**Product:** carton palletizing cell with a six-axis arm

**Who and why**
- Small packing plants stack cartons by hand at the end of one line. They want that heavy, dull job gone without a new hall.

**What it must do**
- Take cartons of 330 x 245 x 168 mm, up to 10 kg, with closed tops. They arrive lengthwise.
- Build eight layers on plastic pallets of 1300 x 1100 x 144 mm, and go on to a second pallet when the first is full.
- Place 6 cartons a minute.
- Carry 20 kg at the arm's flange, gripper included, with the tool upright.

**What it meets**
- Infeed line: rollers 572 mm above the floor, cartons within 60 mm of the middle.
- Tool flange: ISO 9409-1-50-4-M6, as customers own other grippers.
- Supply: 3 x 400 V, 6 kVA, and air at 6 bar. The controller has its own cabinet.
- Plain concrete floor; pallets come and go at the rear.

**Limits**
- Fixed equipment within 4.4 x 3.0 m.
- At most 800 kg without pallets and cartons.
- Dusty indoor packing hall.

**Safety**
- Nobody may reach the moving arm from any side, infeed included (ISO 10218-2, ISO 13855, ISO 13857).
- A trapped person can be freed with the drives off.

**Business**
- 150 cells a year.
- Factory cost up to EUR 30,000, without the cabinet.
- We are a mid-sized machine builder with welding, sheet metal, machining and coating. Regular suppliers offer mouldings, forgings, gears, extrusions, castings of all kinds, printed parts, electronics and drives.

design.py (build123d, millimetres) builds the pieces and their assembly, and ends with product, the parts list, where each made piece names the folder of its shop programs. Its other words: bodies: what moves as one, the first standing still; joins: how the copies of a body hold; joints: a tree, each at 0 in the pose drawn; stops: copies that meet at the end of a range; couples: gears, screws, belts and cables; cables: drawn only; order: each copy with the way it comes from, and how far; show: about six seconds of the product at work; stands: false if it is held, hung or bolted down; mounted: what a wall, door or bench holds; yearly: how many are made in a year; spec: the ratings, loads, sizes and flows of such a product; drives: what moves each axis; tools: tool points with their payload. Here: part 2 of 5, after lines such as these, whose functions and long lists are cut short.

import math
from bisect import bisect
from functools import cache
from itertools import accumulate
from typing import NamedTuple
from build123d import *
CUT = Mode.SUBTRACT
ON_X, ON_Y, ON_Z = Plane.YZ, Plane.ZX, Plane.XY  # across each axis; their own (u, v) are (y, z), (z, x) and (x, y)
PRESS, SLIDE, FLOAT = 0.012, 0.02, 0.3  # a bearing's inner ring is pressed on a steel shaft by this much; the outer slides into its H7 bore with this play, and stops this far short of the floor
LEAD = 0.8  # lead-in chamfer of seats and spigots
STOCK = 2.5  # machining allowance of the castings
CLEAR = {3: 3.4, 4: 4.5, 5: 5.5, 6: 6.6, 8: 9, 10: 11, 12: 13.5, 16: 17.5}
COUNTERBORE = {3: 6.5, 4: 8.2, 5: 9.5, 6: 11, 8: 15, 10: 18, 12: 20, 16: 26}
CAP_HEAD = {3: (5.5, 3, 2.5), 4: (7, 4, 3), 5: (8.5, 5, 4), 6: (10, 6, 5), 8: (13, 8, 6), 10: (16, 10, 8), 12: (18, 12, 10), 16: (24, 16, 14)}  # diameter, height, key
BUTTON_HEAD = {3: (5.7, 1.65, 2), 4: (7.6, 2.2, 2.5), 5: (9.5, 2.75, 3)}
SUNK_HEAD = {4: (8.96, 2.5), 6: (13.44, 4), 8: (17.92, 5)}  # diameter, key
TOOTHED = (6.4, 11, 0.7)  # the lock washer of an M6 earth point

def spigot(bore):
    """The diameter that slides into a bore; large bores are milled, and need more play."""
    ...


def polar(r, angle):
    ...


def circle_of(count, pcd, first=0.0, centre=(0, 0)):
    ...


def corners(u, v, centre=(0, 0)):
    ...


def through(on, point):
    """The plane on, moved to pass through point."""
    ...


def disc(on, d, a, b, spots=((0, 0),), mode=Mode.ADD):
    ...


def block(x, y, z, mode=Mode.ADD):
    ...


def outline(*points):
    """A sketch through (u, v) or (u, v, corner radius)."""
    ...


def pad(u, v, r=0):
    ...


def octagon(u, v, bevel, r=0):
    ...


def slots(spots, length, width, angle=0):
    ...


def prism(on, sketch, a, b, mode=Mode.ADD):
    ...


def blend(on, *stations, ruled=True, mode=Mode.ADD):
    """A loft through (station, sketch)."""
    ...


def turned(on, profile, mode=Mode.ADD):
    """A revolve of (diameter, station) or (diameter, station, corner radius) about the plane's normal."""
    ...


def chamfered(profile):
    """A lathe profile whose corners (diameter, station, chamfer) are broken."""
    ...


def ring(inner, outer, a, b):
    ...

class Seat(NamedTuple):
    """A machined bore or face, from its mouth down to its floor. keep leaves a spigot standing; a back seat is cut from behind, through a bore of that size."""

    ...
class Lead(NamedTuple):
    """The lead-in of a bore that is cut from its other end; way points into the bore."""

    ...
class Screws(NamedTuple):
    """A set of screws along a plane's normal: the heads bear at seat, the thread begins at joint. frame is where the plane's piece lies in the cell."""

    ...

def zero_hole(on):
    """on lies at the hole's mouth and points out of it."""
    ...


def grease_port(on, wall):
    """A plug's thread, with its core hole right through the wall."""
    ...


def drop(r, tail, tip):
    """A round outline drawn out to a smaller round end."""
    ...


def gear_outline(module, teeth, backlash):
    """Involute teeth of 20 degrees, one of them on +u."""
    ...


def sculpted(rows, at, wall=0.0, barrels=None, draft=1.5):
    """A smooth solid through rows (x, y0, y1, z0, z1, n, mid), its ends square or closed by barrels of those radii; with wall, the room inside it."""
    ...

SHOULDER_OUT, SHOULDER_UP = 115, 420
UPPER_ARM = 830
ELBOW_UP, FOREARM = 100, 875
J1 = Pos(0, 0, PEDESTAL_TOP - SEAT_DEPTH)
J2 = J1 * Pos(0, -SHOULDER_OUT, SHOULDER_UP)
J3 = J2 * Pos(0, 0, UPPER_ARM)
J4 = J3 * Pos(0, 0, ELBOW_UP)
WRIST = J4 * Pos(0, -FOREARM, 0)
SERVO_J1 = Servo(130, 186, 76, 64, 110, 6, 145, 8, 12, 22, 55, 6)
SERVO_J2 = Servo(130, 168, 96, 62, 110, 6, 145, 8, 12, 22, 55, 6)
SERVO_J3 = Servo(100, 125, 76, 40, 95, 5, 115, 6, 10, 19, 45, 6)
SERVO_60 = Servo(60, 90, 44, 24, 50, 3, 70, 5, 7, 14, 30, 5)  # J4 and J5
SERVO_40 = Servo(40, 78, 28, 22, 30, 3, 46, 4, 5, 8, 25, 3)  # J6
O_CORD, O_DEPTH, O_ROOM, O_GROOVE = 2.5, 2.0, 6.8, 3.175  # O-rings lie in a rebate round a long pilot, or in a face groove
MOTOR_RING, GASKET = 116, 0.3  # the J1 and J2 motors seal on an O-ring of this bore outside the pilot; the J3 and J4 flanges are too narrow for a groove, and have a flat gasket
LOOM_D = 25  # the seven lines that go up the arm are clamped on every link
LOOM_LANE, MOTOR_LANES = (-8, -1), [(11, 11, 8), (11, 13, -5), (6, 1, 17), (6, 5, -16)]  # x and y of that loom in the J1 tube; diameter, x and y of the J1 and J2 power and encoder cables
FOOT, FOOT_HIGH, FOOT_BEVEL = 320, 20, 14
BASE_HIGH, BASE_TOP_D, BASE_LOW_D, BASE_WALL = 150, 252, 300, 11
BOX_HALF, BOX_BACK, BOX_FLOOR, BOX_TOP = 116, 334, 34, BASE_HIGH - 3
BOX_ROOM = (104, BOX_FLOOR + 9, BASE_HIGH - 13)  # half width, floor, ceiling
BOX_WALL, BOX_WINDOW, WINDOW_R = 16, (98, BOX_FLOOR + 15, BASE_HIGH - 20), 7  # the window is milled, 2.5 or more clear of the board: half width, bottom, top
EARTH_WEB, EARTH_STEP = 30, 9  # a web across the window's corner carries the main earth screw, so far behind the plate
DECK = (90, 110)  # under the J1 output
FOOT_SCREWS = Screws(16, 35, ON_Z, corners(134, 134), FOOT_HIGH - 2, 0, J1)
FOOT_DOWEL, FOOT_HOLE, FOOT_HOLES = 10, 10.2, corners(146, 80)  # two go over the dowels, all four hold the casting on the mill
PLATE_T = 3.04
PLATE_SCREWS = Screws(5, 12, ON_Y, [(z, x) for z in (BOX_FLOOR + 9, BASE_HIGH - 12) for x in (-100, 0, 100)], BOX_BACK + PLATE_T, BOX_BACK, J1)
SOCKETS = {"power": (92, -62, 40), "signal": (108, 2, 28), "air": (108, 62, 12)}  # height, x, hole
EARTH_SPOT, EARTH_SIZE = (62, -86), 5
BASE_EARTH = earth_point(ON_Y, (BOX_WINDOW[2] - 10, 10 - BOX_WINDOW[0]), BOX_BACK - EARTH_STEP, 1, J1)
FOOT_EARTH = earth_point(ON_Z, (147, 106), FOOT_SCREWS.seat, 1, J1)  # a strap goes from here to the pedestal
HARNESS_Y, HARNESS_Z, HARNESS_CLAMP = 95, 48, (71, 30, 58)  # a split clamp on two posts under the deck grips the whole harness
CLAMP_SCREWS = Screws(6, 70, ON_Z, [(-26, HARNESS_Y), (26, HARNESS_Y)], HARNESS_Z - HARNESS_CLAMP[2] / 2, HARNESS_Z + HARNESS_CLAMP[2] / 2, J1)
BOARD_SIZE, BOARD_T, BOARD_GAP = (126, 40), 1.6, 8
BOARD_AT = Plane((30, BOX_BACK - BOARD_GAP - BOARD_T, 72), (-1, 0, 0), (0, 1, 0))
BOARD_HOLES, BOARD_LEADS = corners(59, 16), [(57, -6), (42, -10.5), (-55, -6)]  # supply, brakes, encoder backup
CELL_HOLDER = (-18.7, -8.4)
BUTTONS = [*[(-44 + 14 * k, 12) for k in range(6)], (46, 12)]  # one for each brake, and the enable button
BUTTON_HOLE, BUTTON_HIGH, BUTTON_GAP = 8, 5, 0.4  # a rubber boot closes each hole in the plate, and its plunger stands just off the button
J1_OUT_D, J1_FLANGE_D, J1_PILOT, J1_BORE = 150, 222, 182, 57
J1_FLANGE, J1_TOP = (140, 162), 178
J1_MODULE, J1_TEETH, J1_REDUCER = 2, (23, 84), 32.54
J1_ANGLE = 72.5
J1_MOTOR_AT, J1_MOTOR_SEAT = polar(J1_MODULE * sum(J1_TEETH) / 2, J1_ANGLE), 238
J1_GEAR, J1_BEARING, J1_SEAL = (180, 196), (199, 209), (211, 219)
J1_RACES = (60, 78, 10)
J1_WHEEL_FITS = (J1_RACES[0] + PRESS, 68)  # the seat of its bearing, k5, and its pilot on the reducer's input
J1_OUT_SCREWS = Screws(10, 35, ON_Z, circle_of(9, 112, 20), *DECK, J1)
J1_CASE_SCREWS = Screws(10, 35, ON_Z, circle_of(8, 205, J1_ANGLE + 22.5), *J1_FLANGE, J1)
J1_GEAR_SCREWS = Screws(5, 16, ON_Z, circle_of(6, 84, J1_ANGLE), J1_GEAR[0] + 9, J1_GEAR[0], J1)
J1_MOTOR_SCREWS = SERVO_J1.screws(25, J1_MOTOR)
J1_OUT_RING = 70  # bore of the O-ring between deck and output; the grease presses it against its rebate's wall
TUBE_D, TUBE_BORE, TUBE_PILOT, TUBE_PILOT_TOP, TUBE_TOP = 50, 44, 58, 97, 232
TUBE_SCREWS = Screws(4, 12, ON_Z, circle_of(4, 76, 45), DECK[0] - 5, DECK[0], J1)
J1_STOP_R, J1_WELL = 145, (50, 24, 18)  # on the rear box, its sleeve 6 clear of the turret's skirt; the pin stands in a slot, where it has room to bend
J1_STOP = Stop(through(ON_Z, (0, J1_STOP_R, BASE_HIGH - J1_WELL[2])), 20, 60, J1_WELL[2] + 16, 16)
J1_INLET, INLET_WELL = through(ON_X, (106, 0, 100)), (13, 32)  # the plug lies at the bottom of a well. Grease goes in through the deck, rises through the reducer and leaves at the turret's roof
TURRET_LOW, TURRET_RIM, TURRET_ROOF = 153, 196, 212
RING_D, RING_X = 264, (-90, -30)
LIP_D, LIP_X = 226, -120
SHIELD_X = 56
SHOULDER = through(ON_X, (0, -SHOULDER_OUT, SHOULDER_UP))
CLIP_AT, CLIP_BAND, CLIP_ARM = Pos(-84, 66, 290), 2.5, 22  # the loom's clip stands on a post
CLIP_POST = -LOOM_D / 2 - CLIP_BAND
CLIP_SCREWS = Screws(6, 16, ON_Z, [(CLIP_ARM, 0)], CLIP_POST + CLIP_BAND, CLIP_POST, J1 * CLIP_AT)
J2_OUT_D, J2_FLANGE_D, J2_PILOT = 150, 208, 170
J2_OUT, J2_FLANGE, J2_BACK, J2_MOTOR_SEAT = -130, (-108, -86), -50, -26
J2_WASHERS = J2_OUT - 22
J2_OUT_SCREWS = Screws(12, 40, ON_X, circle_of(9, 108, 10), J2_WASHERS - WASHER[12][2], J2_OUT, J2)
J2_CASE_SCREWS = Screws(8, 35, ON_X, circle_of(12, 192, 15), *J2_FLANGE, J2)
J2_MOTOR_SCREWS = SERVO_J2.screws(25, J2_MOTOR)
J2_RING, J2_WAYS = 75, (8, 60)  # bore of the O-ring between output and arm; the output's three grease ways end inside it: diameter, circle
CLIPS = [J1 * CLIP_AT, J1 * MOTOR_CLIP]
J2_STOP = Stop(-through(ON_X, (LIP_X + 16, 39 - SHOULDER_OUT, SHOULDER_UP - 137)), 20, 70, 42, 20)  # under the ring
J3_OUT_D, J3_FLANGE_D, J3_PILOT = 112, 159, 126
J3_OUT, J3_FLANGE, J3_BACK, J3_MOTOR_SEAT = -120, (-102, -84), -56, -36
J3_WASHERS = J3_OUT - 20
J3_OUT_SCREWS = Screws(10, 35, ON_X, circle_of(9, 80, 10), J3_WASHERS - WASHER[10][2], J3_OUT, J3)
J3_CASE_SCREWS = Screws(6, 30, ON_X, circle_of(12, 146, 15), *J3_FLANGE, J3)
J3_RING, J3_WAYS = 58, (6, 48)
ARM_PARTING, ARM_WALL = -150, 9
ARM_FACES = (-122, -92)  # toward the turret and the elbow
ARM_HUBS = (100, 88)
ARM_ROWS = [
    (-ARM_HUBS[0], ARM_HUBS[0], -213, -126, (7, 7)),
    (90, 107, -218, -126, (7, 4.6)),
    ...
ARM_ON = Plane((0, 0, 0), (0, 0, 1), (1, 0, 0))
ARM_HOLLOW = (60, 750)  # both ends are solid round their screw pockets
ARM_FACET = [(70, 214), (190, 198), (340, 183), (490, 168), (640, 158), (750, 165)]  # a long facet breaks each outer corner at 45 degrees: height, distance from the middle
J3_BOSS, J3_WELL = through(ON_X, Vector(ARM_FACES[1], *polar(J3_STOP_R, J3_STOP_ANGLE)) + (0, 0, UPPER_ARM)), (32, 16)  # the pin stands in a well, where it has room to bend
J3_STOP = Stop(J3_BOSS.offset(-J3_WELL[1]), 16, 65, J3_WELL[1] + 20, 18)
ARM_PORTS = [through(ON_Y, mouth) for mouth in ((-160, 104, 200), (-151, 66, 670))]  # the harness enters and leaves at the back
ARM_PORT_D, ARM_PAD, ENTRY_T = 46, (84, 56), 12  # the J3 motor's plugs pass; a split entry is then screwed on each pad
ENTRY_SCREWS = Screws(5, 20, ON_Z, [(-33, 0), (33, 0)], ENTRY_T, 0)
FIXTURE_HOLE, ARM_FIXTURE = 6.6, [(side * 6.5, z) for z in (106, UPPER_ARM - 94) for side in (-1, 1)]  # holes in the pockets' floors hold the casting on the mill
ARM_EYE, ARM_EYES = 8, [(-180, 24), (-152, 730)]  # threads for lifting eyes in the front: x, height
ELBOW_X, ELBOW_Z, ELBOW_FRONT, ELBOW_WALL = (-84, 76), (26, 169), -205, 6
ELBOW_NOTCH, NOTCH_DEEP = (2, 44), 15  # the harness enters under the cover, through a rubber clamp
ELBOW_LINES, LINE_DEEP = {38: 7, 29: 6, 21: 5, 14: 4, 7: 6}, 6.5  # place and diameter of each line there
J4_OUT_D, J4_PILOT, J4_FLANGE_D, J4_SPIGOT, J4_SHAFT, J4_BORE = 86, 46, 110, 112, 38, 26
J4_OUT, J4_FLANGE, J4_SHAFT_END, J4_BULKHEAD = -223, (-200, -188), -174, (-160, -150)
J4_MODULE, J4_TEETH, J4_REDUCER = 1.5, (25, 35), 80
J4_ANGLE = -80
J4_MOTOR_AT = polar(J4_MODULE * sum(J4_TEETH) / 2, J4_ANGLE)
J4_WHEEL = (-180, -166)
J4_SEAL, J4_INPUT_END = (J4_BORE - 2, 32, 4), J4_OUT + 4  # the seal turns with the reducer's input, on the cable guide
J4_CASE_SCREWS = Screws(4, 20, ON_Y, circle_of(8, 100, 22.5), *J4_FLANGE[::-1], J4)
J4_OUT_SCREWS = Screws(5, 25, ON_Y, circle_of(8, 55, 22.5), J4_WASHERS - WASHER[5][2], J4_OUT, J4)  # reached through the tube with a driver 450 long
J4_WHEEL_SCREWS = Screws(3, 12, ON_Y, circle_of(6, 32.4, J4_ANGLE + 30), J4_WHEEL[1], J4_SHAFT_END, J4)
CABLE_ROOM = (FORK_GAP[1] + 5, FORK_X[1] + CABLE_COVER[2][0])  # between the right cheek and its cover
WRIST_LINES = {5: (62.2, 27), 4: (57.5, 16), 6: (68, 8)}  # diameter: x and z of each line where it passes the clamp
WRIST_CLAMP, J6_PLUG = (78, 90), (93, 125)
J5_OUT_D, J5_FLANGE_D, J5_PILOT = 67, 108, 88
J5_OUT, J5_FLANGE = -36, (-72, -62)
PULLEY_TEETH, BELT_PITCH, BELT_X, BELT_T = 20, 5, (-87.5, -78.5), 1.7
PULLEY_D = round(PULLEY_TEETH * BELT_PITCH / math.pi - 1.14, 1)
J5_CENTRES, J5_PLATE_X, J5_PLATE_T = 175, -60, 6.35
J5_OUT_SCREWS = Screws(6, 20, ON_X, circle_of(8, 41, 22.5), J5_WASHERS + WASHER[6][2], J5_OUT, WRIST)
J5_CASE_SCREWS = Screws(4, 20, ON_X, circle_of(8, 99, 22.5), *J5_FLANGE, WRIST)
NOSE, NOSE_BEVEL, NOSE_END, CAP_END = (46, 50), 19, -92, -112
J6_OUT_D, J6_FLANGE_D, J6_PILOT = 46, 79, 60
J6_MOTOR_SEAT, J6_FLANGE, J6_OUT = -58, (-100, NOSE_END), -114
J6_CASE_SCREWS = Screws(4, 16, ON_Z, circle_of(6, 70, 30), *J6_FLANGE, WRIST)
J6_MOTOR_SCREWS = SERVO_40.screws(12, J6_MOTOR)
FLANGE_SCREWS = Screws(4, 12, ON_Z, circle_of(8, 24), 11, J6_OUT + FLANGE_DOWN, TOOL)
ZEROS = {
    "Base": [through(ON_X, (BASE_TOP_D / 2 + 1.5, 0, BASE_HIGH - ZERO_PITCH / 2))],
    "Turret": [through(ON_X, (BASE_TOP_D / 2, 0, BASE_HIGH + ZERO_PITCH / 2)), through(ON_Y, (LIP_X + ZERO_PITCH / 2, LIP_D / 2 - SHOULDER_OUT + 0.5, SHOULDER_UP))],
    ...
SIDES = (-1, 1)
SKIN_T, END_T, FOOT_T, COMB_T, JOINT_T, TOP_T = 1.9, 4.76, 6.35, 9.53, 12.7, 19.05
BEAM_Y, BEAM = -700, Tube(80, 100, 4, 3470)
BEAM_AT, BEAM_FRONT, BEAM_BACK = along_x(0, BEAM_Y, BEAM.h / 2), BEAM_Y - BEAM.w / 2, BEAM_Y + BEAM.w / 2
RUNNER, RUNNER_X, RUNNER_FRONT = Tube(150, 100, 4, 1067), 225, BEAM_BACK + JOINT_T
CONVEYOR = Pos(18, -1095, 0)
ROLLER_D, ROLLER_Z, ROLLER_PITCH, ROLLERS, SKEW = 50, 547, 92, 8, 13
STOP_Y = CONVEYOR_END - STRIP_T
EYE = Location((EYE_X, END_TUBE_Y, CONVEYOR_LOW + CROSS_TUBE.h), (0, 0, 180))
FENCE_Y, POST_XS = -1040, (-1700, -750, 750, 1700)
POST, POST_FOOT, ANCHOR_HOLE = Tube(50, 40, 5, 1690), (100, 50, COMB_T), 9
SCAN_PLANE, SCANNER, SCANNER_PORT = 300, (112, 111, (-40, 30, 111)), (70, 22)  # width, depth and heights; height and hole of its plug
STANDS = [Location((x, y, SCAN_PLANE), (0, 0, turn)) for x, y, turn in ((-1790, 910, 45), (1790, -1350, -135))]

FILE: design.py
SCANNER_SCREWS = Screws(5, 16, ON_Y, corners(25, 28, (SCANNER_PORT[0], 0)), -COMB_T, 0, kind="ISO7380")
STAND_WIDE, STAND_TOE, STAND_R, STAND_ANCHORS = 80, 180, 15, (55, 155)
SCANNER_LANE = BEAM_Y + 19  # their cables lie on the beam, behind the saddles

# A third scanner, on the right corner post, faces the infeed lane and guards it above the cartons
LANE_PLANE, LANE_AHEAD = 800, 90  # height of its scan plane, and how far it stands ahead of the post's middle
LANE_SCANNER = Location((POST_XS[3] + POST.w / 2, FENCE_Y - LANE_AHEAD, LANE_PLANE), (0, 0, 90))
POST_SCREWS = Screws(6, 16, ON_Y, [(SCANNER_PORT[0] + side * 28, LANE_AHEAD) for side in SIDES], -COMB_T, 0, LANE_SCANNER)  # the scan plane is levelled before they are tightened
SCANNERS = [*STANDS, LANE_SCANNER]
CORNER_LANE = (POST_XS[3] + POST.w / 2 + 4, 135)  # x and height at which the cables of both right scanners are tied along the side panel

# Pallets and cartons
PALLET, PALLET_DECK, PALLET_X, PALLET_Y = (1100, 1300, 144), 30, 950, -5
SKID, SKID_RAMP, SKID_EDGE = (240, 1200), 25, 0.3  # the pallets slide in on these, up a ramp at the rear end
SKID_FRONT = BEAM_BACK - 0.17  # against the beam's round corner
GUIDE_PLAY, GUIDE_HIGH, GUIDE_FLARE = 5, 30, (150, 20)  # a flared guide, stitch-welded on each side, centres the pallet, and the beam stops it
GUIDE_XS = [(bay * PALLET_X + side * (PALLET[0] / 2 + GUIDE_PLAY), side) for bay in SIDES for side in SIDES]
PALLET_EYES = [Location(Plane((side * (RUNNER_X + RUNNER.w / 2), BEAM_BACK + 70, 60), (0, side, 0), (side, 0, 0))) for side in SIDES]  # each sees a pallet that is pushed home
EYES = [CONVEYOR * EYE, *PALLET_EYES]
PALLET_TOP = FOOT_T + PALLET[2]
CARTON, LAYER_Y, LAYERS = (245, 330, 168), -33, (8, 2)
LAYER_PLACES = [[Location((side * PALLET_X, LAYER_Y, PALLET_TOP + k * CARTON[2]), (0, 0, 180 * (k % 2))) for k in range(count)] for side, count in zip(SIDES, LAYERS)]
CARTON_SHORT = 31  # the waiting carton has this far to go
WAITING_CARTON = CONVEYOR * Pos(62, STOP_Y - CARTON[1] / 2 - CARTON_SHORT, ROLLER_Z + ROLLER_D / 2)


# ---------------------------------------------------------------- standard parts


@cache
def make_screw(kind, size, length):
    with BuildPart() as part:
        if kind == "ISO4026":
            disc(ON_Z, size, -length, 0)
            top, key, deep = 0, size / 2, min(length / 2, size / 2)
        elif kind == "ISO10642":
            (d, key), top, deep = SUNK_HEAD[size], 0, 0.4 * size
            turned(ON_Z, [(0, -length), (size, -length), (size, (size - d) / 2), (d, 0), (0, 0)])
        else:
            d, top, key = (CAP_HEAD if kind == "ISO4762" else BUTTON_HEAD)[size]
            crown = [(d, top - size / 10), (d - size / 5, top)] if kind == "ISO4762" else [(d, top / 5), (0.8 * d, 0.72 * top), (0.56 * d, top)]
            turned(ON_Z, [(0, -length), (size, -length), (size, 0), (d, 0), *crown, (0, top)])
            deep = 0.55 * top
        with BuildSketch(Plane.XY.offset(top)):
            RegularPolygon(key / 2, 6, major_radius=False)
        extrude(amount=-deep, mode=CUT)
    return part.part


@cache
def make_ring(inner, outer, high):
    """A dowel, a spacer or a washer, standing on z = 0."""
    with BuildPart() as part:
        turned(ON_Z, ring(inner, outer, 0, high))
    return part.part


def make_race(sizes, outer):
    """One ring of a ball bearing, standing on z = 0."""
    bore, outside, high = sizes
    pitch, gap = (bore + outside) / 2, 0.1 * outer
    ridge = [(pitch + gap, high), (pitch + gap, 0.7 * high + gap), (pitch + 3 + gap, 0.7 * high + gap), (pitch + 3 + gap, 0.3 * high - gap), (pitch + gap, 0.3 * high - gap), (pitch + gap, 0)]
    seat = outside - SLIDE if outer else bore
    with BuildPart() as part:
        turned(ON_Z, [(seat, 0), (seat, high), *ridge])
    return part.part


@cache
def make_o_ring(bore):
    with BuildPart() as part:
        Torus((bore + O_CORD) / 2, O_CORD / 2)
    return part.part


def make_lip_seal(shaft, outer, high):
    section = [(3, 0), (22, 0), (22, 8), (18, 8), (18, 2), (7, 2), (6, 6), (2, 6), (0, 5), (0, 4), (3, 2)]  # in 22nds of the width and 8ths of the height
    with BuildPart() as part:
        turned(ON_Z, [(shaft + (outer - shaft) * d / 22, high * z / 8) for d, z in section])
    return part.part


def make_stop_pin(stop):
    d, end = stop.d + 0.02, stop.out - stop.length
    with BuildPart() as part:
        turned(ON_Z, chamfered([(0, end), (d, end, 1), (d, stop.out, 1), (0, stop.out)]))
    return part.part


def make_buffer(stop):
    """The sleeve is stretched over its pin."""
    with BuildPart() as part:
        turned(ON_Z, ring(stop.d - 0.5, stop.d + 6, stop.out - stop.sleeve, stop.out))
    return part.part


@cache
def make_cable_bush(hole, bore, deep, tight=0.2):
    """A rubber bush that is pushed into a hole, or glued into a casting's curved wall; its lip lies on z = 0."""
    with BuildPart() as part:
        turned(ON_Z, [(bore, -deep), (hole + tight, -deep, 0.5), (hole + tight, 0), (hole + 5, 0), (hole + 5, 2.5, 1), (bore, 2.5, 2)])
    return part.part


@cache
def make_loom_clip():
    with BuildPart() as part:
        disc(ON_Y, LOOM_D + 2 * CLIP_BAND, -8, 8)
        block((0, CLIP_ARM + 8), (-8, 8), (CLIP_POST, CLIP_SCREWS.seat))
        disc(ON_Y, LOOM_D, -8, 8, mode=CUT)
        CLIP_SCREWS.clear()
    return part.part


def make_harness_clamp():
    wide, long, _ = HARNESS_CLAMP
    ends = (HARNESS_Y - long / 2, HARNESS_Y + long / 2)
    with BuildPart() as part:
        prism(ON_Z, pad((-wide / 2, wide / 2), ends, 6), CLAMP_SCREWS.seat, CLAMP_SCREWS.joint)
        for d, x, y in [(LOOM_D, *LOOM_LANE), *MOTOR_LANES]:
            disc(ON_Y, d, *ends, [(HARNESS_Z + y, x)], CUT)
        CLAMP_SCREWS.clear()
    return part.part


def make_loom_entry():
    with BuildPart() as part:
        prism(ON_Z, slots([(0, 0)], *ARM_PAD), 0, ENTRY_T)
        disc(ON_Z, ARM_PORT_D - 1, -5, 0)
        disc(ON_Z, LOOM_D, -5, ENTRY_T, mode=CUT)
        ENTRY_SCREWS.clear()
    return part.part


def make_elbow_clamp():
    """A slit rubber block, which the cover squeezes round the lines."""
    with BuildPart() as part:
        block(ELBOW_NOTCH, (-2, 12), (-NOTCH_DEEP, 0.3))
        for x, d in ELBOW_LINES.items():
            disc(ON_Y, d, -2, 12, [(-LINE_DEEP, x)], CUT)
    return part.part


def make_wrist_clamp():
    """A slit rubber block, which the cover squeezes round the lines."""
    with BuildPart() as part:
        block((CABLE_ROOM[0], CABLE_ROOM[1] + 0.3), WRIST_CLAMP, (1, 34))
        for d, (x, z) in WRIST_LINES.items():
            disc(ON_Y, d, *WRIST_CLAMP, [(z, x)], CUT)
    return part.part


def rotor_profile(servo, gap):
    """Shaft, magnet core, brake disc and encoder disc, grown by gap."""
    d, core, s = servo.shaft_d + gap / 5, 0.5 * servo.frame + 2 * gap, servo.body
    steps = [(core, 0.15 * s, 0.68 * s), (0.56 * servo.frame + 2 * gap, 0.84 * s, 0.88 * s), (0.6 * servo.cap_d + 2 * gap, s + 0.4 * servo.cap, s + 0.5 * servo.cap)]
    return [(0, -servo.shaft), (d, -servo.shaft), *[p for big, a, b in steps for p in ((d, a - gap), (big, a - gap), (big, b + gap), (d, b + gap))], (0, steps[-1][2] + gap)]


@cache
def make_servo(servo):
    half, flute = servo.frame / 2, servo.frame / 2 - servo.pcd / math.sqrt(8) + 0.6 * COUNTERBORE[servo.screw]
    with BuildPart() as part:
        prism(ON_Z, octagon((-half, half), (-half, half), servo.frame / 20), 0, servo.body)
        for u, v in corners(half, half):
            prism(ON_Z, pad((u - flute, u + flute), (v - flute, v + flute), flute / 2), servo.flange, servo.body, CUT)
        turned(ON_Z, chamfered([(0, -servo.pilot_high), (spigot(servo.pilot), -servo.pilot_high, 0.5), (spigot(servo.pilot), 0), (0, 0)]))
        if servo is SERVO_J2:
            prism(ON_Z, octagon((-servo.cap_d / 2, servo.cap_d / 2), (-servo.cap_d / 2, servo.cap_d / 2), 8), servo.body, servo.body + servo.cap)
        else:
            turned(ON_Z, [(0, servo.body), (servo.cap_d, servo.body), (servo.cap_d, servo.body + servo.cap, 3), (0, servo.body + servo.cap)])
        for (x, _, z), d in zip(servo.plugs, (38, 26) if servo.frame >= 100 else (servo.frame / 4,)):
            disc(ON_X, d, 0, x, [(0, z)])
            if servo.frame >= 100:
                block((0, x - 22), (-d / 2 - 3, d / 2 + 3), (z - d / 2 - 3, z + d / 2 + 3))
                disc(ON_X, d + 4, x - 14, x - 4, [(0, z)])
        disc(ON_Z, CLEAR[servo.screw], 0, servo.flange, circle_of(4, servo.pcd, 45), CUT)
        turned(ON_Z, rotor_profile(servo, 0.5), CUT)
    return part.part


def make_gasket(servo):
    """Under a motor's flange."""
    half = servo.frame / 2
    with BuildPart() as part:
        prism(ON_Z, octagon((-half, half), (-half, half), servo.frame / 20), -GASKET, 0)
        disc(ON_Z, servo.pilot + 0.2, -GASKET, 0, mode=CUT)
        disc(ON_Z, CLEAR[servo.screw], -GASKET, 0, circle_of(4, servo.pcd, 45), CUT)
    return part.part


def keyway(servo, a, b, mode):
    """The parallel key of a motor's shaft, DIN 6885, or its way in a hub. The key is h9, so never over its size; the way is broached 0.04 wider."""
    play = 0.02 * (mode == CUT)
    block((0, servo.shaft_d / 2 + 0.4 * servo.key + 10 * play), (-servo.key / 2 - play, servo.key / 2 + play), (a, b), mode)


@cache
def make_rotor(servo):
    with BuildPart() as part:
        turned(ON_Z, rotor_profile(servo, 0))
        keyway(servo, 1 - servo.shaft, -0.3 * servo.shaft, Mode.ADD)
    return part.part


def make_input(servo, d, a, b):
    """A reducer's keyed input, about its motor's flange."""
    with BuildPart() as part:
        turned(ON_Z, chamfered([(0, a), (d, a), (d, b), (servo.shaft_d, b, 0.5), (servo.shaft_d, -servo.shaft), (0, -servo.shaft)]))
        keyway(servo, -servo.shaft, b, CUT)
    return part.part


def make_unit(on, profile, frame=None, clear=(), tap=(), ways=None):
    """The case or the output of a reducer, with its screw holes."""
    stations = [p[1] for p in profile]
    with BuildPart() as part:
        turned(on, chamfered(profile))
        if ways:
            disc(on, ways[0], min(stations), max(stations), circle_of(3, ways[1], 90), CUT)
        for screws in clear:
            screws.clear(frame)
        for screws in tap:
            disc(screws.plane(frame), screws.size, screws.joint, screws.thread_end, screws.spots, CUT)
    return part.part


def reducer_case(pilot, flange_d, flange, back, front, bore):
    """A case's section: pilot from the flange to back, and a plain barrel from the flange to front."""
    near, far = sorted(flange, key=lambda at: abs(at - back))
    return [(bore, back), (spigot(pilot), back, LEAD), (spigot(pilot), near), (flange_d, near), (flange_d, far), (spigot(pilot), far), (spigot(pilot), front), (bore, front)]


def make_j1_case():
    return make_unit(ON_Z, reducer_case(J1_PILOT, J1_FLANGE_D, J1_FLANGE, J1_TOP, DECK[1] + 8, J1_OUT_D + 0.1), J1, [J1_CASE_SCREWS])


def make_j1_output():
    return make_unit(ON_Z, [(J1_BORE, DECK[1]), (spigot(J1_OUT_D), DECK[1], LEAD), (spigot(J1_OUT_D), J1_TOP), (96.1, J1_TOP), (96.1, J1_TOP - 30), (J1_BORE, J1_TOP - 30)], J1, tap=[J1_OUT_SCREWS])


def make_j1_input():
    return make_unit(ON_Z, [(J1_BORE, J1_TOP - 29.9), (96, J1_TOP - 29.9), (96, J1_GEAR[0]), (spigot(J1_WHEEL_FITS[1]), J1_GEAR[0]), (spigot(J1_WHEEL_FITS[1]), J1_GEAR[0] + 4, 0.5), (J1_BORE, J1_GEAR[0] + 4)], J1, tap=[J1_GEAR_SCREWS])


def make_j2_case():
    return make_unit(ON_X, reducer_case(J2_PILOT, J2_FLANGE_D, J2_FLANGE, J2_BACK, J2_OUT + 10, J2_OUT_D + 0.1), J2, [J2_CASE_SCREWS])


def make_j2_output():
    return make_unit(ON_X, [(0, J2_OUT), (spigot(J2_OUT_D), J2_OUT, LEAD), (spigot(J2_OUT_D), J2_BACK), (40.1, J2_BACK), (40.1, J2_MOTOR_SEAT - 85.1), (0, J2_MOTOR_SEAT - 85.1)], J2, tap=[J2_OUT_SCREWS], ways=J2_WAYS)


def make_j3_case():
    return make_unit(ON_X, reducer_case(J3_PILOT, J3_FLANGE_D, J3_FLANGE, J3_BACK, J3_OUT + 8, J3_OUT_D + 0.1), J3, [J3_CASE_SCREWS])


def make_j3_output():
    return make_unit(ON_X, [(0, J3_OUT), (spigot(J3_OUT_D), J3_OUT, LEAD), (spigot(J3_OUT_D), J3_BACK), (34.1, J3_BACK), (34.1, J3_MOTOR_SEAT - 66.1), (0, J3_MOTOR_SEAT - 66.1)], J3, tap=[J3_OUT_SCREWS], ways=J3_WAYS)


def make_j4_case():
    a, b = J4_FLANGE
    return make_unit(ON_Y, [(J4_SHAFT + 0.1, b), (J4_FLANGE_D, b), (J4_FLANGE_D, a), (spigot(J4_OUT_D + 2), a), (spigot(J4_OUT_D + 2), a - 8, LEAD), (J4_OUT_D + 0.1, a - 8), (J4_OUT_D + 0.1, a + 4), (J4_SHAFT + 0.1, a + 4)], J4, [J4_CASE_SCREWS])


def make_j4_output():
    return make_unit(ON_Y, [(J4_SHAFT + 0.1, J4_OUT + 3), (J4_PILOT, J4_OUT + 3), (J4_PILOT, J4_OUT, 0.5), (spigot(J4_OUT_D), J4_OUT, LEAD), (spigot(J4_OUT_D), J4_FLANGE[0] + 3.9), (J4_SHAFT + 0.1, J4_FLANGE[0] + 3.9)], J4, tap=[J4_OUT_SCREWS])


def make_j4_input():
    _, seat, deep = J4_SEAL
    return make_unit(ON_Y, [(J4_BORE, J4_INPUT_END + deep), (seat, J4_INPUT_END + deep), (seat, J4_INPUT_END, 0.4), (spigot(J4_SHAFT), J4_INPUT_END), (spigot(J4_SHAFT), J4_SHAFT_END, 0.4), (J4_BORE, J4_SHAFT_END)], J4, tap=[J4_WHEEL_SCREWS])


def make_j5_case():
    a, b = J5_FLANGE
    return make_unit(ON_X, [(14.1, a), (J5_FLANGE_D, a), (J5_FLANGE_D, b), (spigot(J5_PILOT), b), (spigot(J5_PILOT), J5_OUT - 5, LEAD), (J5_OUT_D + 0.1, J5_OUT - 5), (J5_OUT_D + 0.1, b - 2), (14.1, b - 2)], WRIST, [J5_CASE_SCREWS])


def make_j5_output():
    return make_unit(ON_X, [(0, J5_OUT), (spigot(J5_OUT_D), J5_OUT, 0.5), (spigot(J5_OUT_D), J5_FLANGE[1] - 1.9), (54.2, J5_FLANGE[1] - 1.9), (54.2, J5_OUT - 14), (0, J5_OUT - 14)], WRIST, tap=[J5_OUT_SCREWS])


def make_j5_input():
    """The wave generator on its keyed shaft, about the same flange plane as the motor."""
    with BuildPart() as part:
        turned(ON_Z, [(0, -SERVO_60.shaft), (SERVO_60.shaft_d, -SERVO_60.shaft), (SERVO_60.shaft_d, -2), (54, -2), (54, 9.8), (0, 9.8)])
        keyway(SERVO_60, 1 - SERVO_60.shaft, -14, Mode.ADD)
    return part.part


def make_j6_case():
    a, b = J6_FLANGE
    profile = [(SERVO_40.pilot, J6_MOTOR_SEAT), (spigot(J6_PILOT), J6_MOTOR_SEAT, LEAD), (spigot(J6_PILOT), b), (J6_FLANGE_D, b), (J6_FLANGE_D, a), (J6_PILOT, a), (J6_PILOT, J6_OUT + 4), (J6_OUT_D + 0.1, J6_OUT + 4), (J6_OUT_D + 0.1, b + 8), (18.1, b + 8), (18.1, J6_MOTOR_SEAT - 4), (SERVO_40.pilot, J6_MOTOR_SEAT - 4)]
    return make_unit(ON_Z, profile, WRIST, [J6_CASE_SCREWS], [J6_MOTOR_SCREWS])


def make_j6_output():
    return make_unit(ON_Z, [(0, J6_OUT), (spigot(J6_OUT_D), J6_OUT, 0.5), (spigot(J6_OUT_D), NOSE_END + 7.9), (18.1, NOSE_END + 7.9), (18.1, NOSE_END - 2.1), (0, NOSE_END - 2.1)], WRIST, tap=[FLANGE_SCREWS])


PULLEY_SCREW = Plane((-SERVO_60.shaft_d / 2, 0, sum(BELT_X) / 2 - J5_PLATE_X), (0, 0, 1), (-1, 0, 0))  # between two teeth, opposite the key

@cache
def make_pulley(flanged):
    """A 5M pulley, about its motor's flange. The reducer's has no flanges, so that the belt slides on."""
    a, b = (x - J5_PLATE_X for x in BELT_X)
    with BuildPart() as part:
        disc(ON_Z, PULLEY_D, a - 0.5, b + 0.5)
        disc(ON_Z, 3.2, a - 0.5, b + 0.5, circle_of(PULLEY_TEETH, PULLEY_D - 1), CUT)
        for z in (a - 1.5, b + 0.5) if flanged else ():
            disc(ON_Z, PULLEY_D + 5, z, z + 1)
        disc(ON_Z, 24, b + 0.5, b + 5.5)
        disc(ON_Z, SERVO_60.shaft_d + 0.02, a - 2, b + 6, mode=CUT)
        disc(PULLEY_SCREW, 4, -1, 10, mode=CUT)
        keyway(SERVO_60, a - 2, b + 6, CUT)
    return part.part


def make_timing_belt():
    with BuildPart() as part:
        prism(ON_X, slots([(J5_CENTRES / 2, 0)], J5_CENTRES + PULLEY_D + 2 * BELT_T, PULLEY_D + 2 * BELT_T), *BELT_X)
        prism(ON_X, slots([(J5_CENTRES / 2, 0)], J5_CENTRES + PULLEY_D, PULLEY_D), *BELT_X, CUT)
    return part.part


# ---------------------------------------------------------------- base


def o_ring_seat(on, pilot, face, way):
    return Seat(on, pilot + O_ROOM, face, face + way * O_DEPTH)


TUBE_SEAT = Seat(ON_Z, TUBE_PILOT, DECK[1] - O_DEPTH, DECK[0] - 3, LEAD)
BASE_SEATS = [
    Seat(ON_Z, 150, DECK[0] - 4, DECK[0]),
    o_ring_seat(ON_Z, TUBE_PILOT, DECK[0], 1),
    Seat(ON_Z, BASE_TOP_D + 4, BASE_HIGH + 4, BASE_HIGH),
    Seat(ON_Z, J1_OUT_D + 16, DECK[1] + 9, DECK[1] + 5),
    Seat(ON_Z, J1_OUT_D, DECK[1] + 5, DECK[1], LEAD),
    Seat(ON_Z, J1_OUT_RING + 2 * O_CORD, DECK[1], DECK[1] - O_DEPTH),
    TUBE_SEAT,
    *[Seat(through(ON_Z, (*spot, 0)), 28, CLAMP_SCREWS.joint - 4, CLAMP_SCREWS.joint) for spot in CLAMP_SCREWS.spots],
]
STOP_SLOT = slots([(0, J1_STOP_R)], *J1_WELL[:2])
EARTH_POCKET = pad((BOX_WINDOW[2] - 44, BOX_WINDOW[2]), (-BOX_WINDOW[0], 44 - BOX_WINDOW[0]), WINDOW_R)


def box_window(stock=0):
    half, low, top, web = BOX_WINDOW[0] - stock, BOX_WINDOW[1] + stock, BOX_WINDOW[2] - stock, EARTH_WEB - stock / 2
    return outline(*[(*p, WINDOW_R) for p in ((low, -half), (top - web, -half), (top, web - half), (top, half), (low, half))])


def base_room():
    """The hollow under the deck and in the rear box."""
    (half, floor, ceiling), mouth, back = BOX_ROOM, BASE_LOW_D - 2 * BASE_WALL - 28, BOX_BACK - BOX_WALL
    with BuildPart() as part:
        turned(ON_Z, [(0, -STOCK), (mouth, -STOCK), (mouth, 24), (BASE_TOP_D - 12, DECK[0] - STOCK, 10), (0, DECK[0] - STOCK)])
        prism(ON_X, outline((60, 24), (170, 24, 20), (230, floor, 20), (back, floor, 5), (back, ceiling, 5), (172, ceiling, 8), (168, DECK[0] + 6, 10), (140, DECK[0] + 6, 8), (128, DECK[0] - 12, 8), (60, DECK[0] - 12)), -half, half)
        prism(ON_Y, box_window(STOCK), back - 4, BOX_BACK + 2 * STOCK)
    return part.part


@cache
def base_casting():
    half, lean = FOOT / 2, 3
    with BuildPart() as part:
        blend(ON_Z, (-STOCK, octagon((-half, half), (-half, half), FOOT_BEVEL, 8)), (FOOT_HIGH, octagon((1 - half, half - 1), (1 - half, half - 1), FOOT_BEVEL, 8)))
        turned(ON_Z, [(0, 10), (BASE_LOW_D + 6, 10), (BASE_LOW_D + 5, FOOT_HIGH - 2), (BASE_LOW_D - 4, FOOT_HIGH + 8, 10), (BASE_TOP_D + 2, BASE_HIGH - 22, 60), (BASE_TOP_D, BASE_HIGH + STOCK), (0, BASE_HIGH + STOCK)])
        for on in (ON_Z, ON_Z.rotated((0, 0, 90))):  # buttresses
            blend(on, (12, pad((-62, 62), (3 - half, half - 3), 8)), (BASE_HIGH - 14, pad((-40, 40), (-122, 122), 8)))
        blend(ON_Z, (8, pad((-BOX_HALF - lean, BOX_HALF + lean), (40, BOX_BACK + STOCK + 0.4), 8)), (BOX_TOP, pad((-BOX_HALF, BOX_HALF), (40, BOX_BACK + STOCK), 8)))
        prism(ON_X, outline((half, 0), (half, 12), (176, 14, 20), (232, BOX_FLOOR, 20), (BOX_BACK + 10, BOX_FLOOR), (BOX_BACK + 10, 0)), -half, half, CUT)
        blend(ON_Z, *[(z, slots([(0, J1_STOP_R - 4)], J1_WELL[0] + wider, J1_WELL[1] + wider)) for z, wider in ((BASE_HIGH - 8, 26), (BASE_HIGH + STOCK, 24))])  # pad round the stop pin's slot
        turned(ON_Z, [(0, DECK[1] + 5 + STOCK), (J1_OUT_D + 10, DECK[1] + 5 + STOCK), (J1_OUT_D + 24, DECK[1] - 2), (J1_FLANGE_D + 4, DECK[1] - 2, 8), (J1_FLANGE_D + 8, BASE_HIGH + 5), (0, BASE_HIGH + 5)], CUT)
        add(base_room(), mode=CUT)
        for spot in CLAMP_SCREWS.spots:
            turned(through(ON_Z, (*spot, 0)), [(0, CLAMP_SCREWS.joint - STOCK), (18, CLAMP_SCREWS.joint - STOCK), (21, DECK[0]), (0, DECK[0])])
    return part.part


def make_base():
    with BuildPart() as part:
        add(base_casting())
        split(bisect_by=ON_Z)
        split(bisect_by=ON_Y.offset(BOX_BACK), keep=Keep.BOTTOM)
        split(bisect_by=ON_Z.offset(BASE_HIGH), keep=Keep.BOTTOM)
        for seat in BASE_SEATS:
            seat.cut()
        FOOT_SCREWS.clear(sunk=8)
        disc(ON_Z, FOOT_HOLE, 0, FOOT_HIGH + 1, FOOT_HOLES, CUT)
        J1_OUT_SCREWS.clear()
        TUBE_SCREWS.tap()
        CLAMP_SCREWS.tap()
        PLATE_SCREWS.tap()
        prism(ON_Y, box_window(), BOX_BACK - BOX_WALL - 1, BOX_BACK, CUT)
        prism(ON_Y, EARTH_POCKET, BASE_EARTH.joint, BOX_BACK, CUT)
        BASE_EARTH.tap(wall=BOX_WALL - EARTH_STEP)
        disc(ON_Z, TOOTHED[1] + 2, FOOT_EARTH.joint, FOOT_HIGH + 1, FOOT_EARTH.spots, CUT)
        FOOT_EARTH.tap()
        prism(ON_Z, STOP_SLOT, J1_STOP.on.origin.Z, BASE_HIGH, CUT)
        J1_STOP.ream()
        turned(J1_INLET, [(0, -0.3 * INLET_WELL[0]), (INLET_WELL[0], 0), INLET_WELL, (0, INLET_WELL[1])], CUT)
        grease_port(J1_INLET, J1_INLET.origin.X - TUBE_D / 2)
        for on in ZEROS["Base"]:
            zero_hole(on)
    return part.part


def board_screws(outside):
    """The board hangs on four spacers behind the connector plate."""
    face = BOARD_T + BOARD_GAP
    return Screws(3, 6, BOARD_AT, BOARD_HOLES, *((face + PLATE_T, face) if outside else (0, BOARD_T)), J1, "ISO7380")


def make_connector_plate():
    with BuildPart() as part:
        prism(ON_Y, pad((BOX_FLOOR + 1, BASE_HIGH - 4), (8 - BOX_HALF, BOX_HALF - 8), 6), BOX_BACK, BOX_BACK + PLATE_T)
        PLATE_SCREWS.clear()
        board_screws(True).clear()
        disc(BOARD_AT, BUTTON_HOLE, 0, 20, BUTTONS, CUT)
        disc(ON_Y, CLEAR[EARTH_SIZE], BOX_BACK, BOX_BACK + PLATE_T, [EARTH_SPOT], CUT)
        for z, x, hole in SOCKETS.values():
            disc(ON_Y, hole, BOX_BACK, BOX_BACK + PLATE_T, [(z, x)], CUT)
    return part.part


def make_socket(hole):
    """A panel socket or bulkhead union, its collar on z = 0 and its threaded body toward -z."""
    with BuildPart() as part:
        turned(ON_Z, chamfered([(0, -22), (hole - 0.2, -22, 1), (hole - 0.2, 0), (hole + 7, 0), (hole + 7, 4), (hole - 1, 4), (hole - 1, 20, 1), (hole - 6, 20), (hole - 6, 8), (0, 8)]))
    return part.part


def make_nut(d, across, high):
    with BuildPart() as part:
        with BuildSketch():
            RegularPolygon(across / 2, 6, major_radius=False)
            Circle(d / 2, mode=CUT)
        extrude(amount=high)
    return part.part


def make_socket_nut(hole):
    return make_nut(hole - 0.2, hole + 5, 4)


def make_button_boot():
    """It snaps into the plate, whose inner face is z = 0."""
    tip, lip, skin = BUTTON_HIGH + BUTTON_GAP - BOARD_GAP, BUTTON_HOLE + 4, PLATE_T + 1
    with BuildPart() as part:
        turned(ON_Z, [(6, -1.5), (BUTTON_HOLE + 1.5, -1.5, 0.5), (BUTTON_HOLE + 1.5, 0), (BUTTON_HOLE, 0), (BUTTON_HOLE, PLATE_T), (lip, PLATE_T), (lip, skin), (7, skin + 1.2), (0, skin + 1.2), (0, tip), (3.5, tip), (3.5, skin + 0.4), (6, skin + 0.4)])
    return part.part


def make_board():
    with BuildPart() as part:
        prism(ON_Z, pad(*[(-size / 2, size / 2) for size in BOARD_SIZE]), 0, BOARD_T)
        disc(ON_Z, 3.2, 0, BOARD_T, BOARD_HOLES, CUT)
        disc(ON_Z, 2.6, 0, BOARD_T, corners(23.2, 6, CELL_HOLDER)[::3], CUT)  # the pegs of an AA holder
    return part.part


CABLE_TUBE = chamfered([(TUBE_BORE, TUBE_SCREWS.seat, 1.5), (88, TUBE_SCREWS.seat, 0.5), (88, DECK[0]), (spigot(TUBE_PILOT), DECK[0]), (spigot(TUBE_PILOT), TUBE_PILOT_TOP, 0.5), (TUBE_D, TUBE_PILOT_TOP), (TUBE_D, TUBE_TOP, 1), (TUBE_BORE, TUBE_TOP, 1)])


def make_cable_tube():
    with BuildPart() as part:
        turned(ON_Z, CABLE_TUBE)
        TUBE_SCREWS.clear()
    return part.part


# ---------------------------------------------------------------- turret

ON_J1_MOTOR = through(ON_Z, (*J1_MOTOR_AT, 0))
TURRET_SEATS = [
    Seat(ON_Z, 2 * J1_STOP_R + 24, TURRET_LOW - 4, TURRET_LOW),
    Seat(ON_Z, J1_FLANGE_D + 3, TURRET_LOW, J1_FLANGE[1], LEAD),
    o_ring_seat(ON_Z, J1_PILOT, J1_FLANGE[1], 1),
    Seat(ON_Z, J1_PILOT, J1_FLANGE[1] + O_DEPTH, J1_TOP + 1),
    Seat(ON_Z, J1_PILOT - 5, J1_TOP + 1, J1_BEARING[0]),
    Seat(ON_Z, J1_RACES[1], J1_BEARING[0], J1_BEARING[1] + FLOAT, 0.5),
    Seat(ON_Z, 72, J1_BEARING[1] + FLOAT, J1_SEAL[1], 0.5),
    Seat(ON_Z, TUBE_D + 4, J1_SEAL[1], TUBE_TOP),
    Seat(ON_J1_MOTOR, SERVO_J1.pilot, J1_MOTOR_SEAT, J1_MOTOR_SEAT - 7, 0.5),
    Seat(ON_J1_MOTOR, 58, J1_MOTOR_SEAT - 7, J1_TOP),
    Seat(SHOULDER, LIP_D + 4, LIP_X - 4, LIP_X),
    Seat(SHOULDER, J2_FLANGE_D + 3, LIP_X, J2_FLANGE[1], LEAD),
    o_ring_seat(SHOULDER, J2_PILOT, J2_FLANGE[1], 1),
    Seat(SHOULDER, J2_PILOT, J2_FLANGE[1] + O_DEPTH, J2_BACK + 1),
    Seat(SHOULDER, SERVO_J2.pilot, J2_BACK + 1, J2_MOTOR_SEAT + 3),
    Seat(SHOULDER, 186, J2_MOTOR_SEAT + 4, J2_MOTOR_SEAT),
]
J2_LEAD = Lead(SHOULDER, SERVO_J2.pilot, J2_MOTOR_SEAT, -1)
MOTOR_GROOVES = [Seat(on, MOTOR_RING + O_CORD + O_GROOVE, face, face - O_DEPTH, keep=MOTOR_RING + O_CORD - O_GROOVE) for on, face in ((ON_J1_MOTOR, J1_MOTOR_SEAT), (SHOULDER, J2_MOTOR_SEAT))]
J1_PAD, J1_PAD_R = [(at - 68, at + 68) for at in J1_MOTOR_AT], 12
J1_GREASE = [through(ON_Z, (*spot, TURRET_ROOF)) for spot in ((72, -8), (-62, 42))]
J2_INLET = through(ON_X, (J2_MOTOR_SEAT, -SHOULDER_OUT, SHOULDER_UP - 75))
RING_FIXTURE = [polar(122, -20 + 34 * k) for k in range(6)]  # holes through the ring's back hold the casting on the mill


@cache
def turret_casting():
    left, right = RING_X
    y, z = -SHOULDER_OUT, SHOULDER_UP
    with BuildPart() as part:
        turned(ON_Z, [(0, TURRET_LOW - STOCK), (BASE_TOP_D, TURRET_LOW - STOCK), (BASE_TOP_D - 1, TURRET_RIM, 12), (196, TURRET_ROOF, 20), (0, TURRET_ROOF)])
        turned(ON_Z, [(0, TURRET_RIM), (96, TURRET_RIM), (92, TUBE_TOP - 5, 5), (0, TUBE_TOP - 5)])
        turned(ON_J1_MOTOR, [(0, J1_TOP - 9), (76, J1_TOP - 9, 8), (96, TURRET_ROOF + 4), (0, TURRET_ROOF + 4)])
        prism(ON_Z, pad(*J1_PAD, J1_PAD_R), TURRET_ROOF - 2, J1_MOTOR_SEAT + STOCK)
        prism(ON_X, outline((-118, TURRET_LOW - STOCK), (-J1_STOP_R - 7, TURRET_LOW - STOCK), (-J1_STOP_R - 7, TURRET_LOW + 16, 5), (-118, TURRET_LOW + 34)), -15, 15)  # meets the J1 stop
        turned(SHOULDER, [(0, LIP_X - STOCK), (LIP_D, LIP_X - STOCK), (LIP_D + 2, left, 4), (RING_D, left, 5), (RING_D - 2, right - 3, 6), (0, right - 3)])
        prism(ON_X, pad((y - 9, y + 9), (z + LIP_D / 2 - 4, z + RING_D / 2 - 1), 3), left - 20, left + 4)  # pad over the lip
        prism(ON_Z, pad((-78, -58), (-99, -85), 3), TURRET_RIM - 6, TURRET_ROOF + 6)  # pad on the roof
        turned(Plane(CLIP_AT * Pos(CLIP_ARM, 0, 0)), [(0, CLIP_POST), (20, CLIP_POST), (24, TURRET_RIM + 6 - CLIP_AT.position.Z), (0, TURRET_RIM + 6 - CLIP_AT.position.Z)])
        blend(ON_Z, (TURRET_RIM - 6, pad((-76, 0), (-94, -30), 14)), (262, pad((left + 2, -20), (-160, -34), 12)), (z - 62, pad((left + 2, right - 5), (y - 114, y + 112), 8)), ruled=False)  # neck
        blend(ON_X, (left + 22, outline((-88, TURRET_ROOF + 8, 10), (-50, TURRET_ROOF + 8, 10), (-50, 300, 10), (-138, 288, 10))), (6, outline((-94, TURRET_ROOF + 5, 12), (-44, TURRET_ROOF + 5, 12), (-44, 304, 12), (-146, 290, 12))), mode=CUT)  # the neck is hollow
        prism(ON_X, outline((y - 124, z + 46), (y - 124, z - 58, 30), (-108, TURRET_RIM - 4), (-80, TURRET_RIM - 4), (y - 108, z - 52, 20), (y - 108, z + 46)), right - 10, SHIELD_X)  # shield before the J2 motor
        prism(ON_Y, outline((z + 50, right), (z + 22, right + 18, 30), (z + 22, SHIELD_X - 1, 12), (z - 60, SHIELD_X - 1), (TURRET_ROOF + 2, SHIELD_X - 8), (TURRET_ROOF + 2, SHIELD_X + 5), (z + 50, SHIELD_X + 5)), y - 135, -90, CUT)
        turned(SHOULDER, [(0, right - 3), (182, right - 3), (176, J2_MOTOR_SEAT + STOCK), (0, J2_MOTOR_SEAT + STOCK)])  # the pad on which the J2 motor seals
        disc(J2_STOP.on, 40, J2_STOP.out - J2_STOP.length, 0)
    return part.part


def make_turret():
    with BuildPart() as part:
        add(turret_casting())
        block(*[(a - 1, b + 1) for a, b in J1_PAD], (J1_MOTOR_SEAT, J1_MOTOR_SEAT + 4), CUT)
        for seat in (*TURRET_SEATS, J2_LEAD, *MOTOR_GROOVES):
            seat.cut()
        for screws in (J1_CASE_SCREWS, J1_MOTOR_SCREWS, J2_CASE_SCREWS, J2_MOTOR_SCREWS, *[CLIP_SCREWS._replace(frame=at) for at in CLIPS]):
            screws.tap(J1)
        J2_STOP.ream()
        for on in J1_GREASE:
            grease_port(on, TURRET_ROOF - J1_BEARING[0] + 1)
        grease_port(J2_INLET, J2_MOTOR_SEAT - J2_BACK)
        for on in ZEROS["Turret"]:
            zero_hole(on)
        disc(SHOULDER, FIXTURE_HOLE, RING_X[0] - 1, RING_X[1], RING_FIXTURE, CUT)
    return part.part


def gear_blank(module, teeth):
    return module * (teeth + 2)


J1_PINION_Z = (J1_GEAR[0] - J1_MOTOR_SEAT, J1_GEAR[1] + 2 - J1_MOTOR_SEAT, -12)  # end, back of the teeth, back of the hub
J4_PINION_Z = (-SERVO_60.shaft, -17, -4)


def pinion_profile(servo, module, teeth, z, hub):
    return chamfered([(servo.shaft_d + 0.02, z[0], 0.5), (gear_blank(module, teeth), z[0], 0.5), (gear_blank(module, teeth), z[1], 0.5), (hub, z[1]), (hub, z[2], 0.5), (servo.shaft_d + 0.02, z[2], 0.5)])


J1_PINION = pinion_profile(SERVO_J1, J1_MODULE, J1_TEETH[0], J1_PINION_Z, 38)
J4_PINION = pinion_profile(SERVO_60, J4_MODULE, J4_TEETH[0], J4_PINION_Z, 28)
J1_WHEEL = chamfered([(J1_WHEEL_FITS[1], J1_GEAR[0], 0.5), (gear_blank(J1_MODULE, J1_TEETH[1]), J1_GEAR[0], 0.5), (gear_blank(J1_MODULE, J1_TEETH[1]), J1_GEAR[1], 0.5), (65, J1_GEAR[1]), (65, J1_BEARING[0]), (J1_WHEEL_FITS[0], J1_BEARING[0]), (J1_WHEEL_FITS[0], J1_BEARING[1], 0.5), (53, J1_BEARING[1]), (53, J1_GEAR[0] + 5), (J1_WHEEL_FITS[1], J1_GEAR[0] + 5)])
J4_WHEEL_BLANK = chamfered([(J4_SHAFT, J4_WHEEL[0], 0.5), (gear_blank(J4_MODULE, J4_TEETH[1]), J4_WHEEL[0], 0.5), (gear_blank(J4_MODULE, J4_TEETH[1]), J4_WHEEL[1], 0.5), (J4_BORE, J4_WHEEL[1], 0.4), (J4_BORE, J4_SHAFT_END), (J4_SHAFT, J4_SHAFT_END)])
BACKLASH = 0.08
J1_WHEEL_AT = J1 * Rot(0, 0, J1_ANGLE)
J4_WHEEL_AT = J4 * ON_Y.location * Rot(0, 0, J4_ANGLE)


def cut_teeth(module, teeth, a, b):
    gaps = Face(Wire.make_circle(gear_blank(module, teeth) / 2 + 1)) - gear_outline(module, teeth, BACKLASH)
    prism(ON_Z, gaps, a, b, CUT)


def set_screw_at(servo, z):
    """Across the hub, opposite the key."""
    return Plane((-servo.shaft_d / 2, 0, (z[1] + z[2]) / 2), (0, 0, 1), (-1, 0, 0))


def make_pinion(servo, profile, module, teeth, z):
    with BuildPart() as part:
        turned(ON_Z, profile)
        cut_teeth(module, teeth, z[0], z[1])
        keyway(servo, z[0], z[2], CUT)
        disc(set_screw_at(servo, z), servo.key, -2, 12, mode=CUT)
    return part.part


def make_j1_pinion():
    return make_pinion(SERVO_J1, J1_PINION, J1_MODULE, J1_TEETH[0], J1_PINION_Z)


def make_j4_pinion():
    return make_pinion(SERVO_60, J4_PINION, J4_MODULE, J4_TEETH[0], J4_PINION_Z)


def make_centre_gear():
    with BuildPart() as part:
        turned(ON_Z, J1_WHEEL)
        cut_teeth(J1_MODULE, J1_TEETH[1], *J1_GEAR)
        J1_GEAR_SCREWS.clear(J1_WHEEL_AT, sunk=8)
    return part.part


def make_j4_wheel():
    with BuildPart() as part:
        turned(ON_Z, J4_WHEEL_BLANK)
        cut_teeth(J4_MODULE, J4_TEETH[1], *J4_WHEEL)
        J4_WHEEL_SCREWS.clear(J4_WHEEL_AT)
    return part.part


# ---------------------------------------------------------------- upper arm

ARM_HEAD = through(ON_X, (0, 0, UPPER_ARM))
ARM_SEATS = [
    Seat(ON_X, 2 * ARM_HUBS[0], ARM_FACES[0] + 4, ARM_FACES[0]),
    Seat(ON_X, J2_OUT_D, ARM_FACES[0], J2_OUT, LEAD),
    Seat(ON_X, J2_RING + 2 * O_CORD, J2_OUT, J2_OUT - O_DEPTH),
    Seat(ON_X, 134, J2_WASHERS - 4, J2_WASHERS),
    Seat(ARM_HEAD, 2 * ARM_HUBS[1] + 14, ARM_FACES[1] + 4, ARM_FACES[1]),
    Seat(ARM_HEAD, J3_FLANGE_D + 3, ARM_FACES[1], J3_OUT + 6, LEAD),
    Seat(ARM_HEAD, J3_OUT_D, J3_OUT + 6, J3_OUT, LEAD),
    Seat(ARM_HEAD, J3_RING + 2 * O_CORD, J3_OUT, J3_OUT - O_DEPTH),
    Seat(ARM_HEAD, 102, J3_WASHERS - 4, J3_WASHERS),
    Seat(J3_BOSS, J3_WELL[0], 0, -J3_WELL[1]),
]
ARM_OUTLETS = [-ON_X.offset(J2_WASHERS), -ARM_HEAD.offset(J3_WASHERS)]  # the grease of J2 and J3 goes in beside the motor, through the reducer, and out in the middle of the arm's pocket


@cache
def arm_skin(wall=0):
    rows = [(z, -half, half, outer, inner, n, ARM_PARTING) for z, half, outer, inner, n in ARM_ROWS]
    return sculpted(rows, ARM_ON, wall, (ARM_HUBS[0], ARM_HUBS[1] - 4))


ARM_POCKETS = [(ON_X, (76, 70, 44), J2_WASHERS - STOCK), (ARM_HEAD, (56, -72, 30), J3_WASHERS - STOCK)]  # plane, outline, floor


def arm_room(grown=0):
    """The closed hollow between the two screw pockets."""
    wall = ARM_WALL - grown
    with BuildPart() as part:
        add(arm_skin(wall))
        block((-230, -90), (-120, 120), (ARM_HOLLOW[0] - grown, ARM_HOLLOW[1] + grown), Mode.INTERSECT)
        for on, (r, tail, tip), _ in ARM_POCKETS:
            prism(on, drop(r + wall, tail, tip + wall), -230, -90, CUT)
    return part.part


@cache
def arm_casting():
    eye_x, eye_z = ARM_EYES[1]
    with BuildPart() as part:
        add(arm_skin())
        for side in (-1, 1):
            blend(ON_Z.rotated((0, 0, side * 135)), *[(z, pad((at, 240), (side * 85 - 60, side * 85 + 60))) for z, at in ARM_FACET], ruled=False, mode=CUT)
        for on in ARM_PORTS:
            prism(on, slots([(0, 0)], *ARM_PAD), -30, 0)
        add(arm_room(), mode=CUT)
        turned(ON_X, [(0, ARM_FACES[0] + STOCK), (2 * ARM_HUBS[0] - 10, ARM_FACES[0] + STOCK), (2 * ARM_HUBS[0] - 8, -141), (0, -141)])
        turned(ARM_HEAD, [(0, ARM_FACES[1] + STOCK), (2 * ARM_HUBS[1] - 2, ARM_FACES[1] + STOCK), (2 * ARM_HUBS[1] + 1, ARM_PARTING), (2 * ARM_HUBS[1] - 16, ARM_PARTING - 8), (0, ARM_PARTING - 8)])
        turned(J3_BOSS, [(0, 0), (42, 0), (45, -55), (0, -55)])
        disc(ON_Y, 18, -60, -20, [(eye_z, eye_x)])
        for on, (r, tail, tip), floor in ARM_POCKETS:
            blend(on, (-230, drop(r + 1, tail, tip + 1)), (floor, drop(r - 1.5, tail, tip - 1.5)), mode=CUT)
        for on in ARM_PORTS:
            disc(on, ARM_PORT_D, -40, 1, mode=CUT)
    return part.part


def make_upper_arm():
    eyes = [(z, x) for x, z in ARM_EYES]
    with BuildPart() as part:
        add(arm_casting())
        for seat in ARM_SEATS:
            seat.cut()
        J2_OUT_SCREWS.clear()
        J3_OUT_SCREWS.clear(J2)
        J3_STOP.ream()
        for on, face in zip(ARM_OUTLETS, (J2_OUT, J3_OUT)):
            grease_port(on, face - on.origin.X)
        disc(ON_Y, ARM_EYE, -130, -50, eyes, CUT)
        disc(ON_Y, 6.8, -50, -46, eyes, CUT)
        disc(ON_X, FIXTURE_HOLE, J2_WASHERS - 4, ARM_FACES[1], ARM_FIXTURE, CUT)
        for on in ARM_PORTS:
            ENTRY_SCREWS._replace(on=on).tap(wall=30)
        for on in ZEROS["Upper arm"]:
            zero_hole(on)
    return part.part


# ---------------------------------------------------------------- elbow

ON_J4 = through(ON_Y, (0, 0, ELBOW_UP))
ON_J4_MOTOR = through(ON_Y, (J4_MOTOR_AT[1], 0, ELBOW_UP + J4_MOTOR_AT[0]))
MOTOR_PILOTS = [Seat(ON_X, SERVO_J3.pilot, J3_BACK + 1, J3_MOTOR_SEAT + 4), Seat(ON_J4_MOTOR, SERVO_60.pilot, ELBOW_FRONT, J4_BULKHEAD[1] + 6)]
MOTOR_LEADS = [Lead(ON_X, SERVO_J3.pilot, J3_MOTOR_SEAT, -1), Lead(ON_J4_MOTOR, SERVO_60.pilot, J4_BULKHEAD[1], -1, 0.3)]
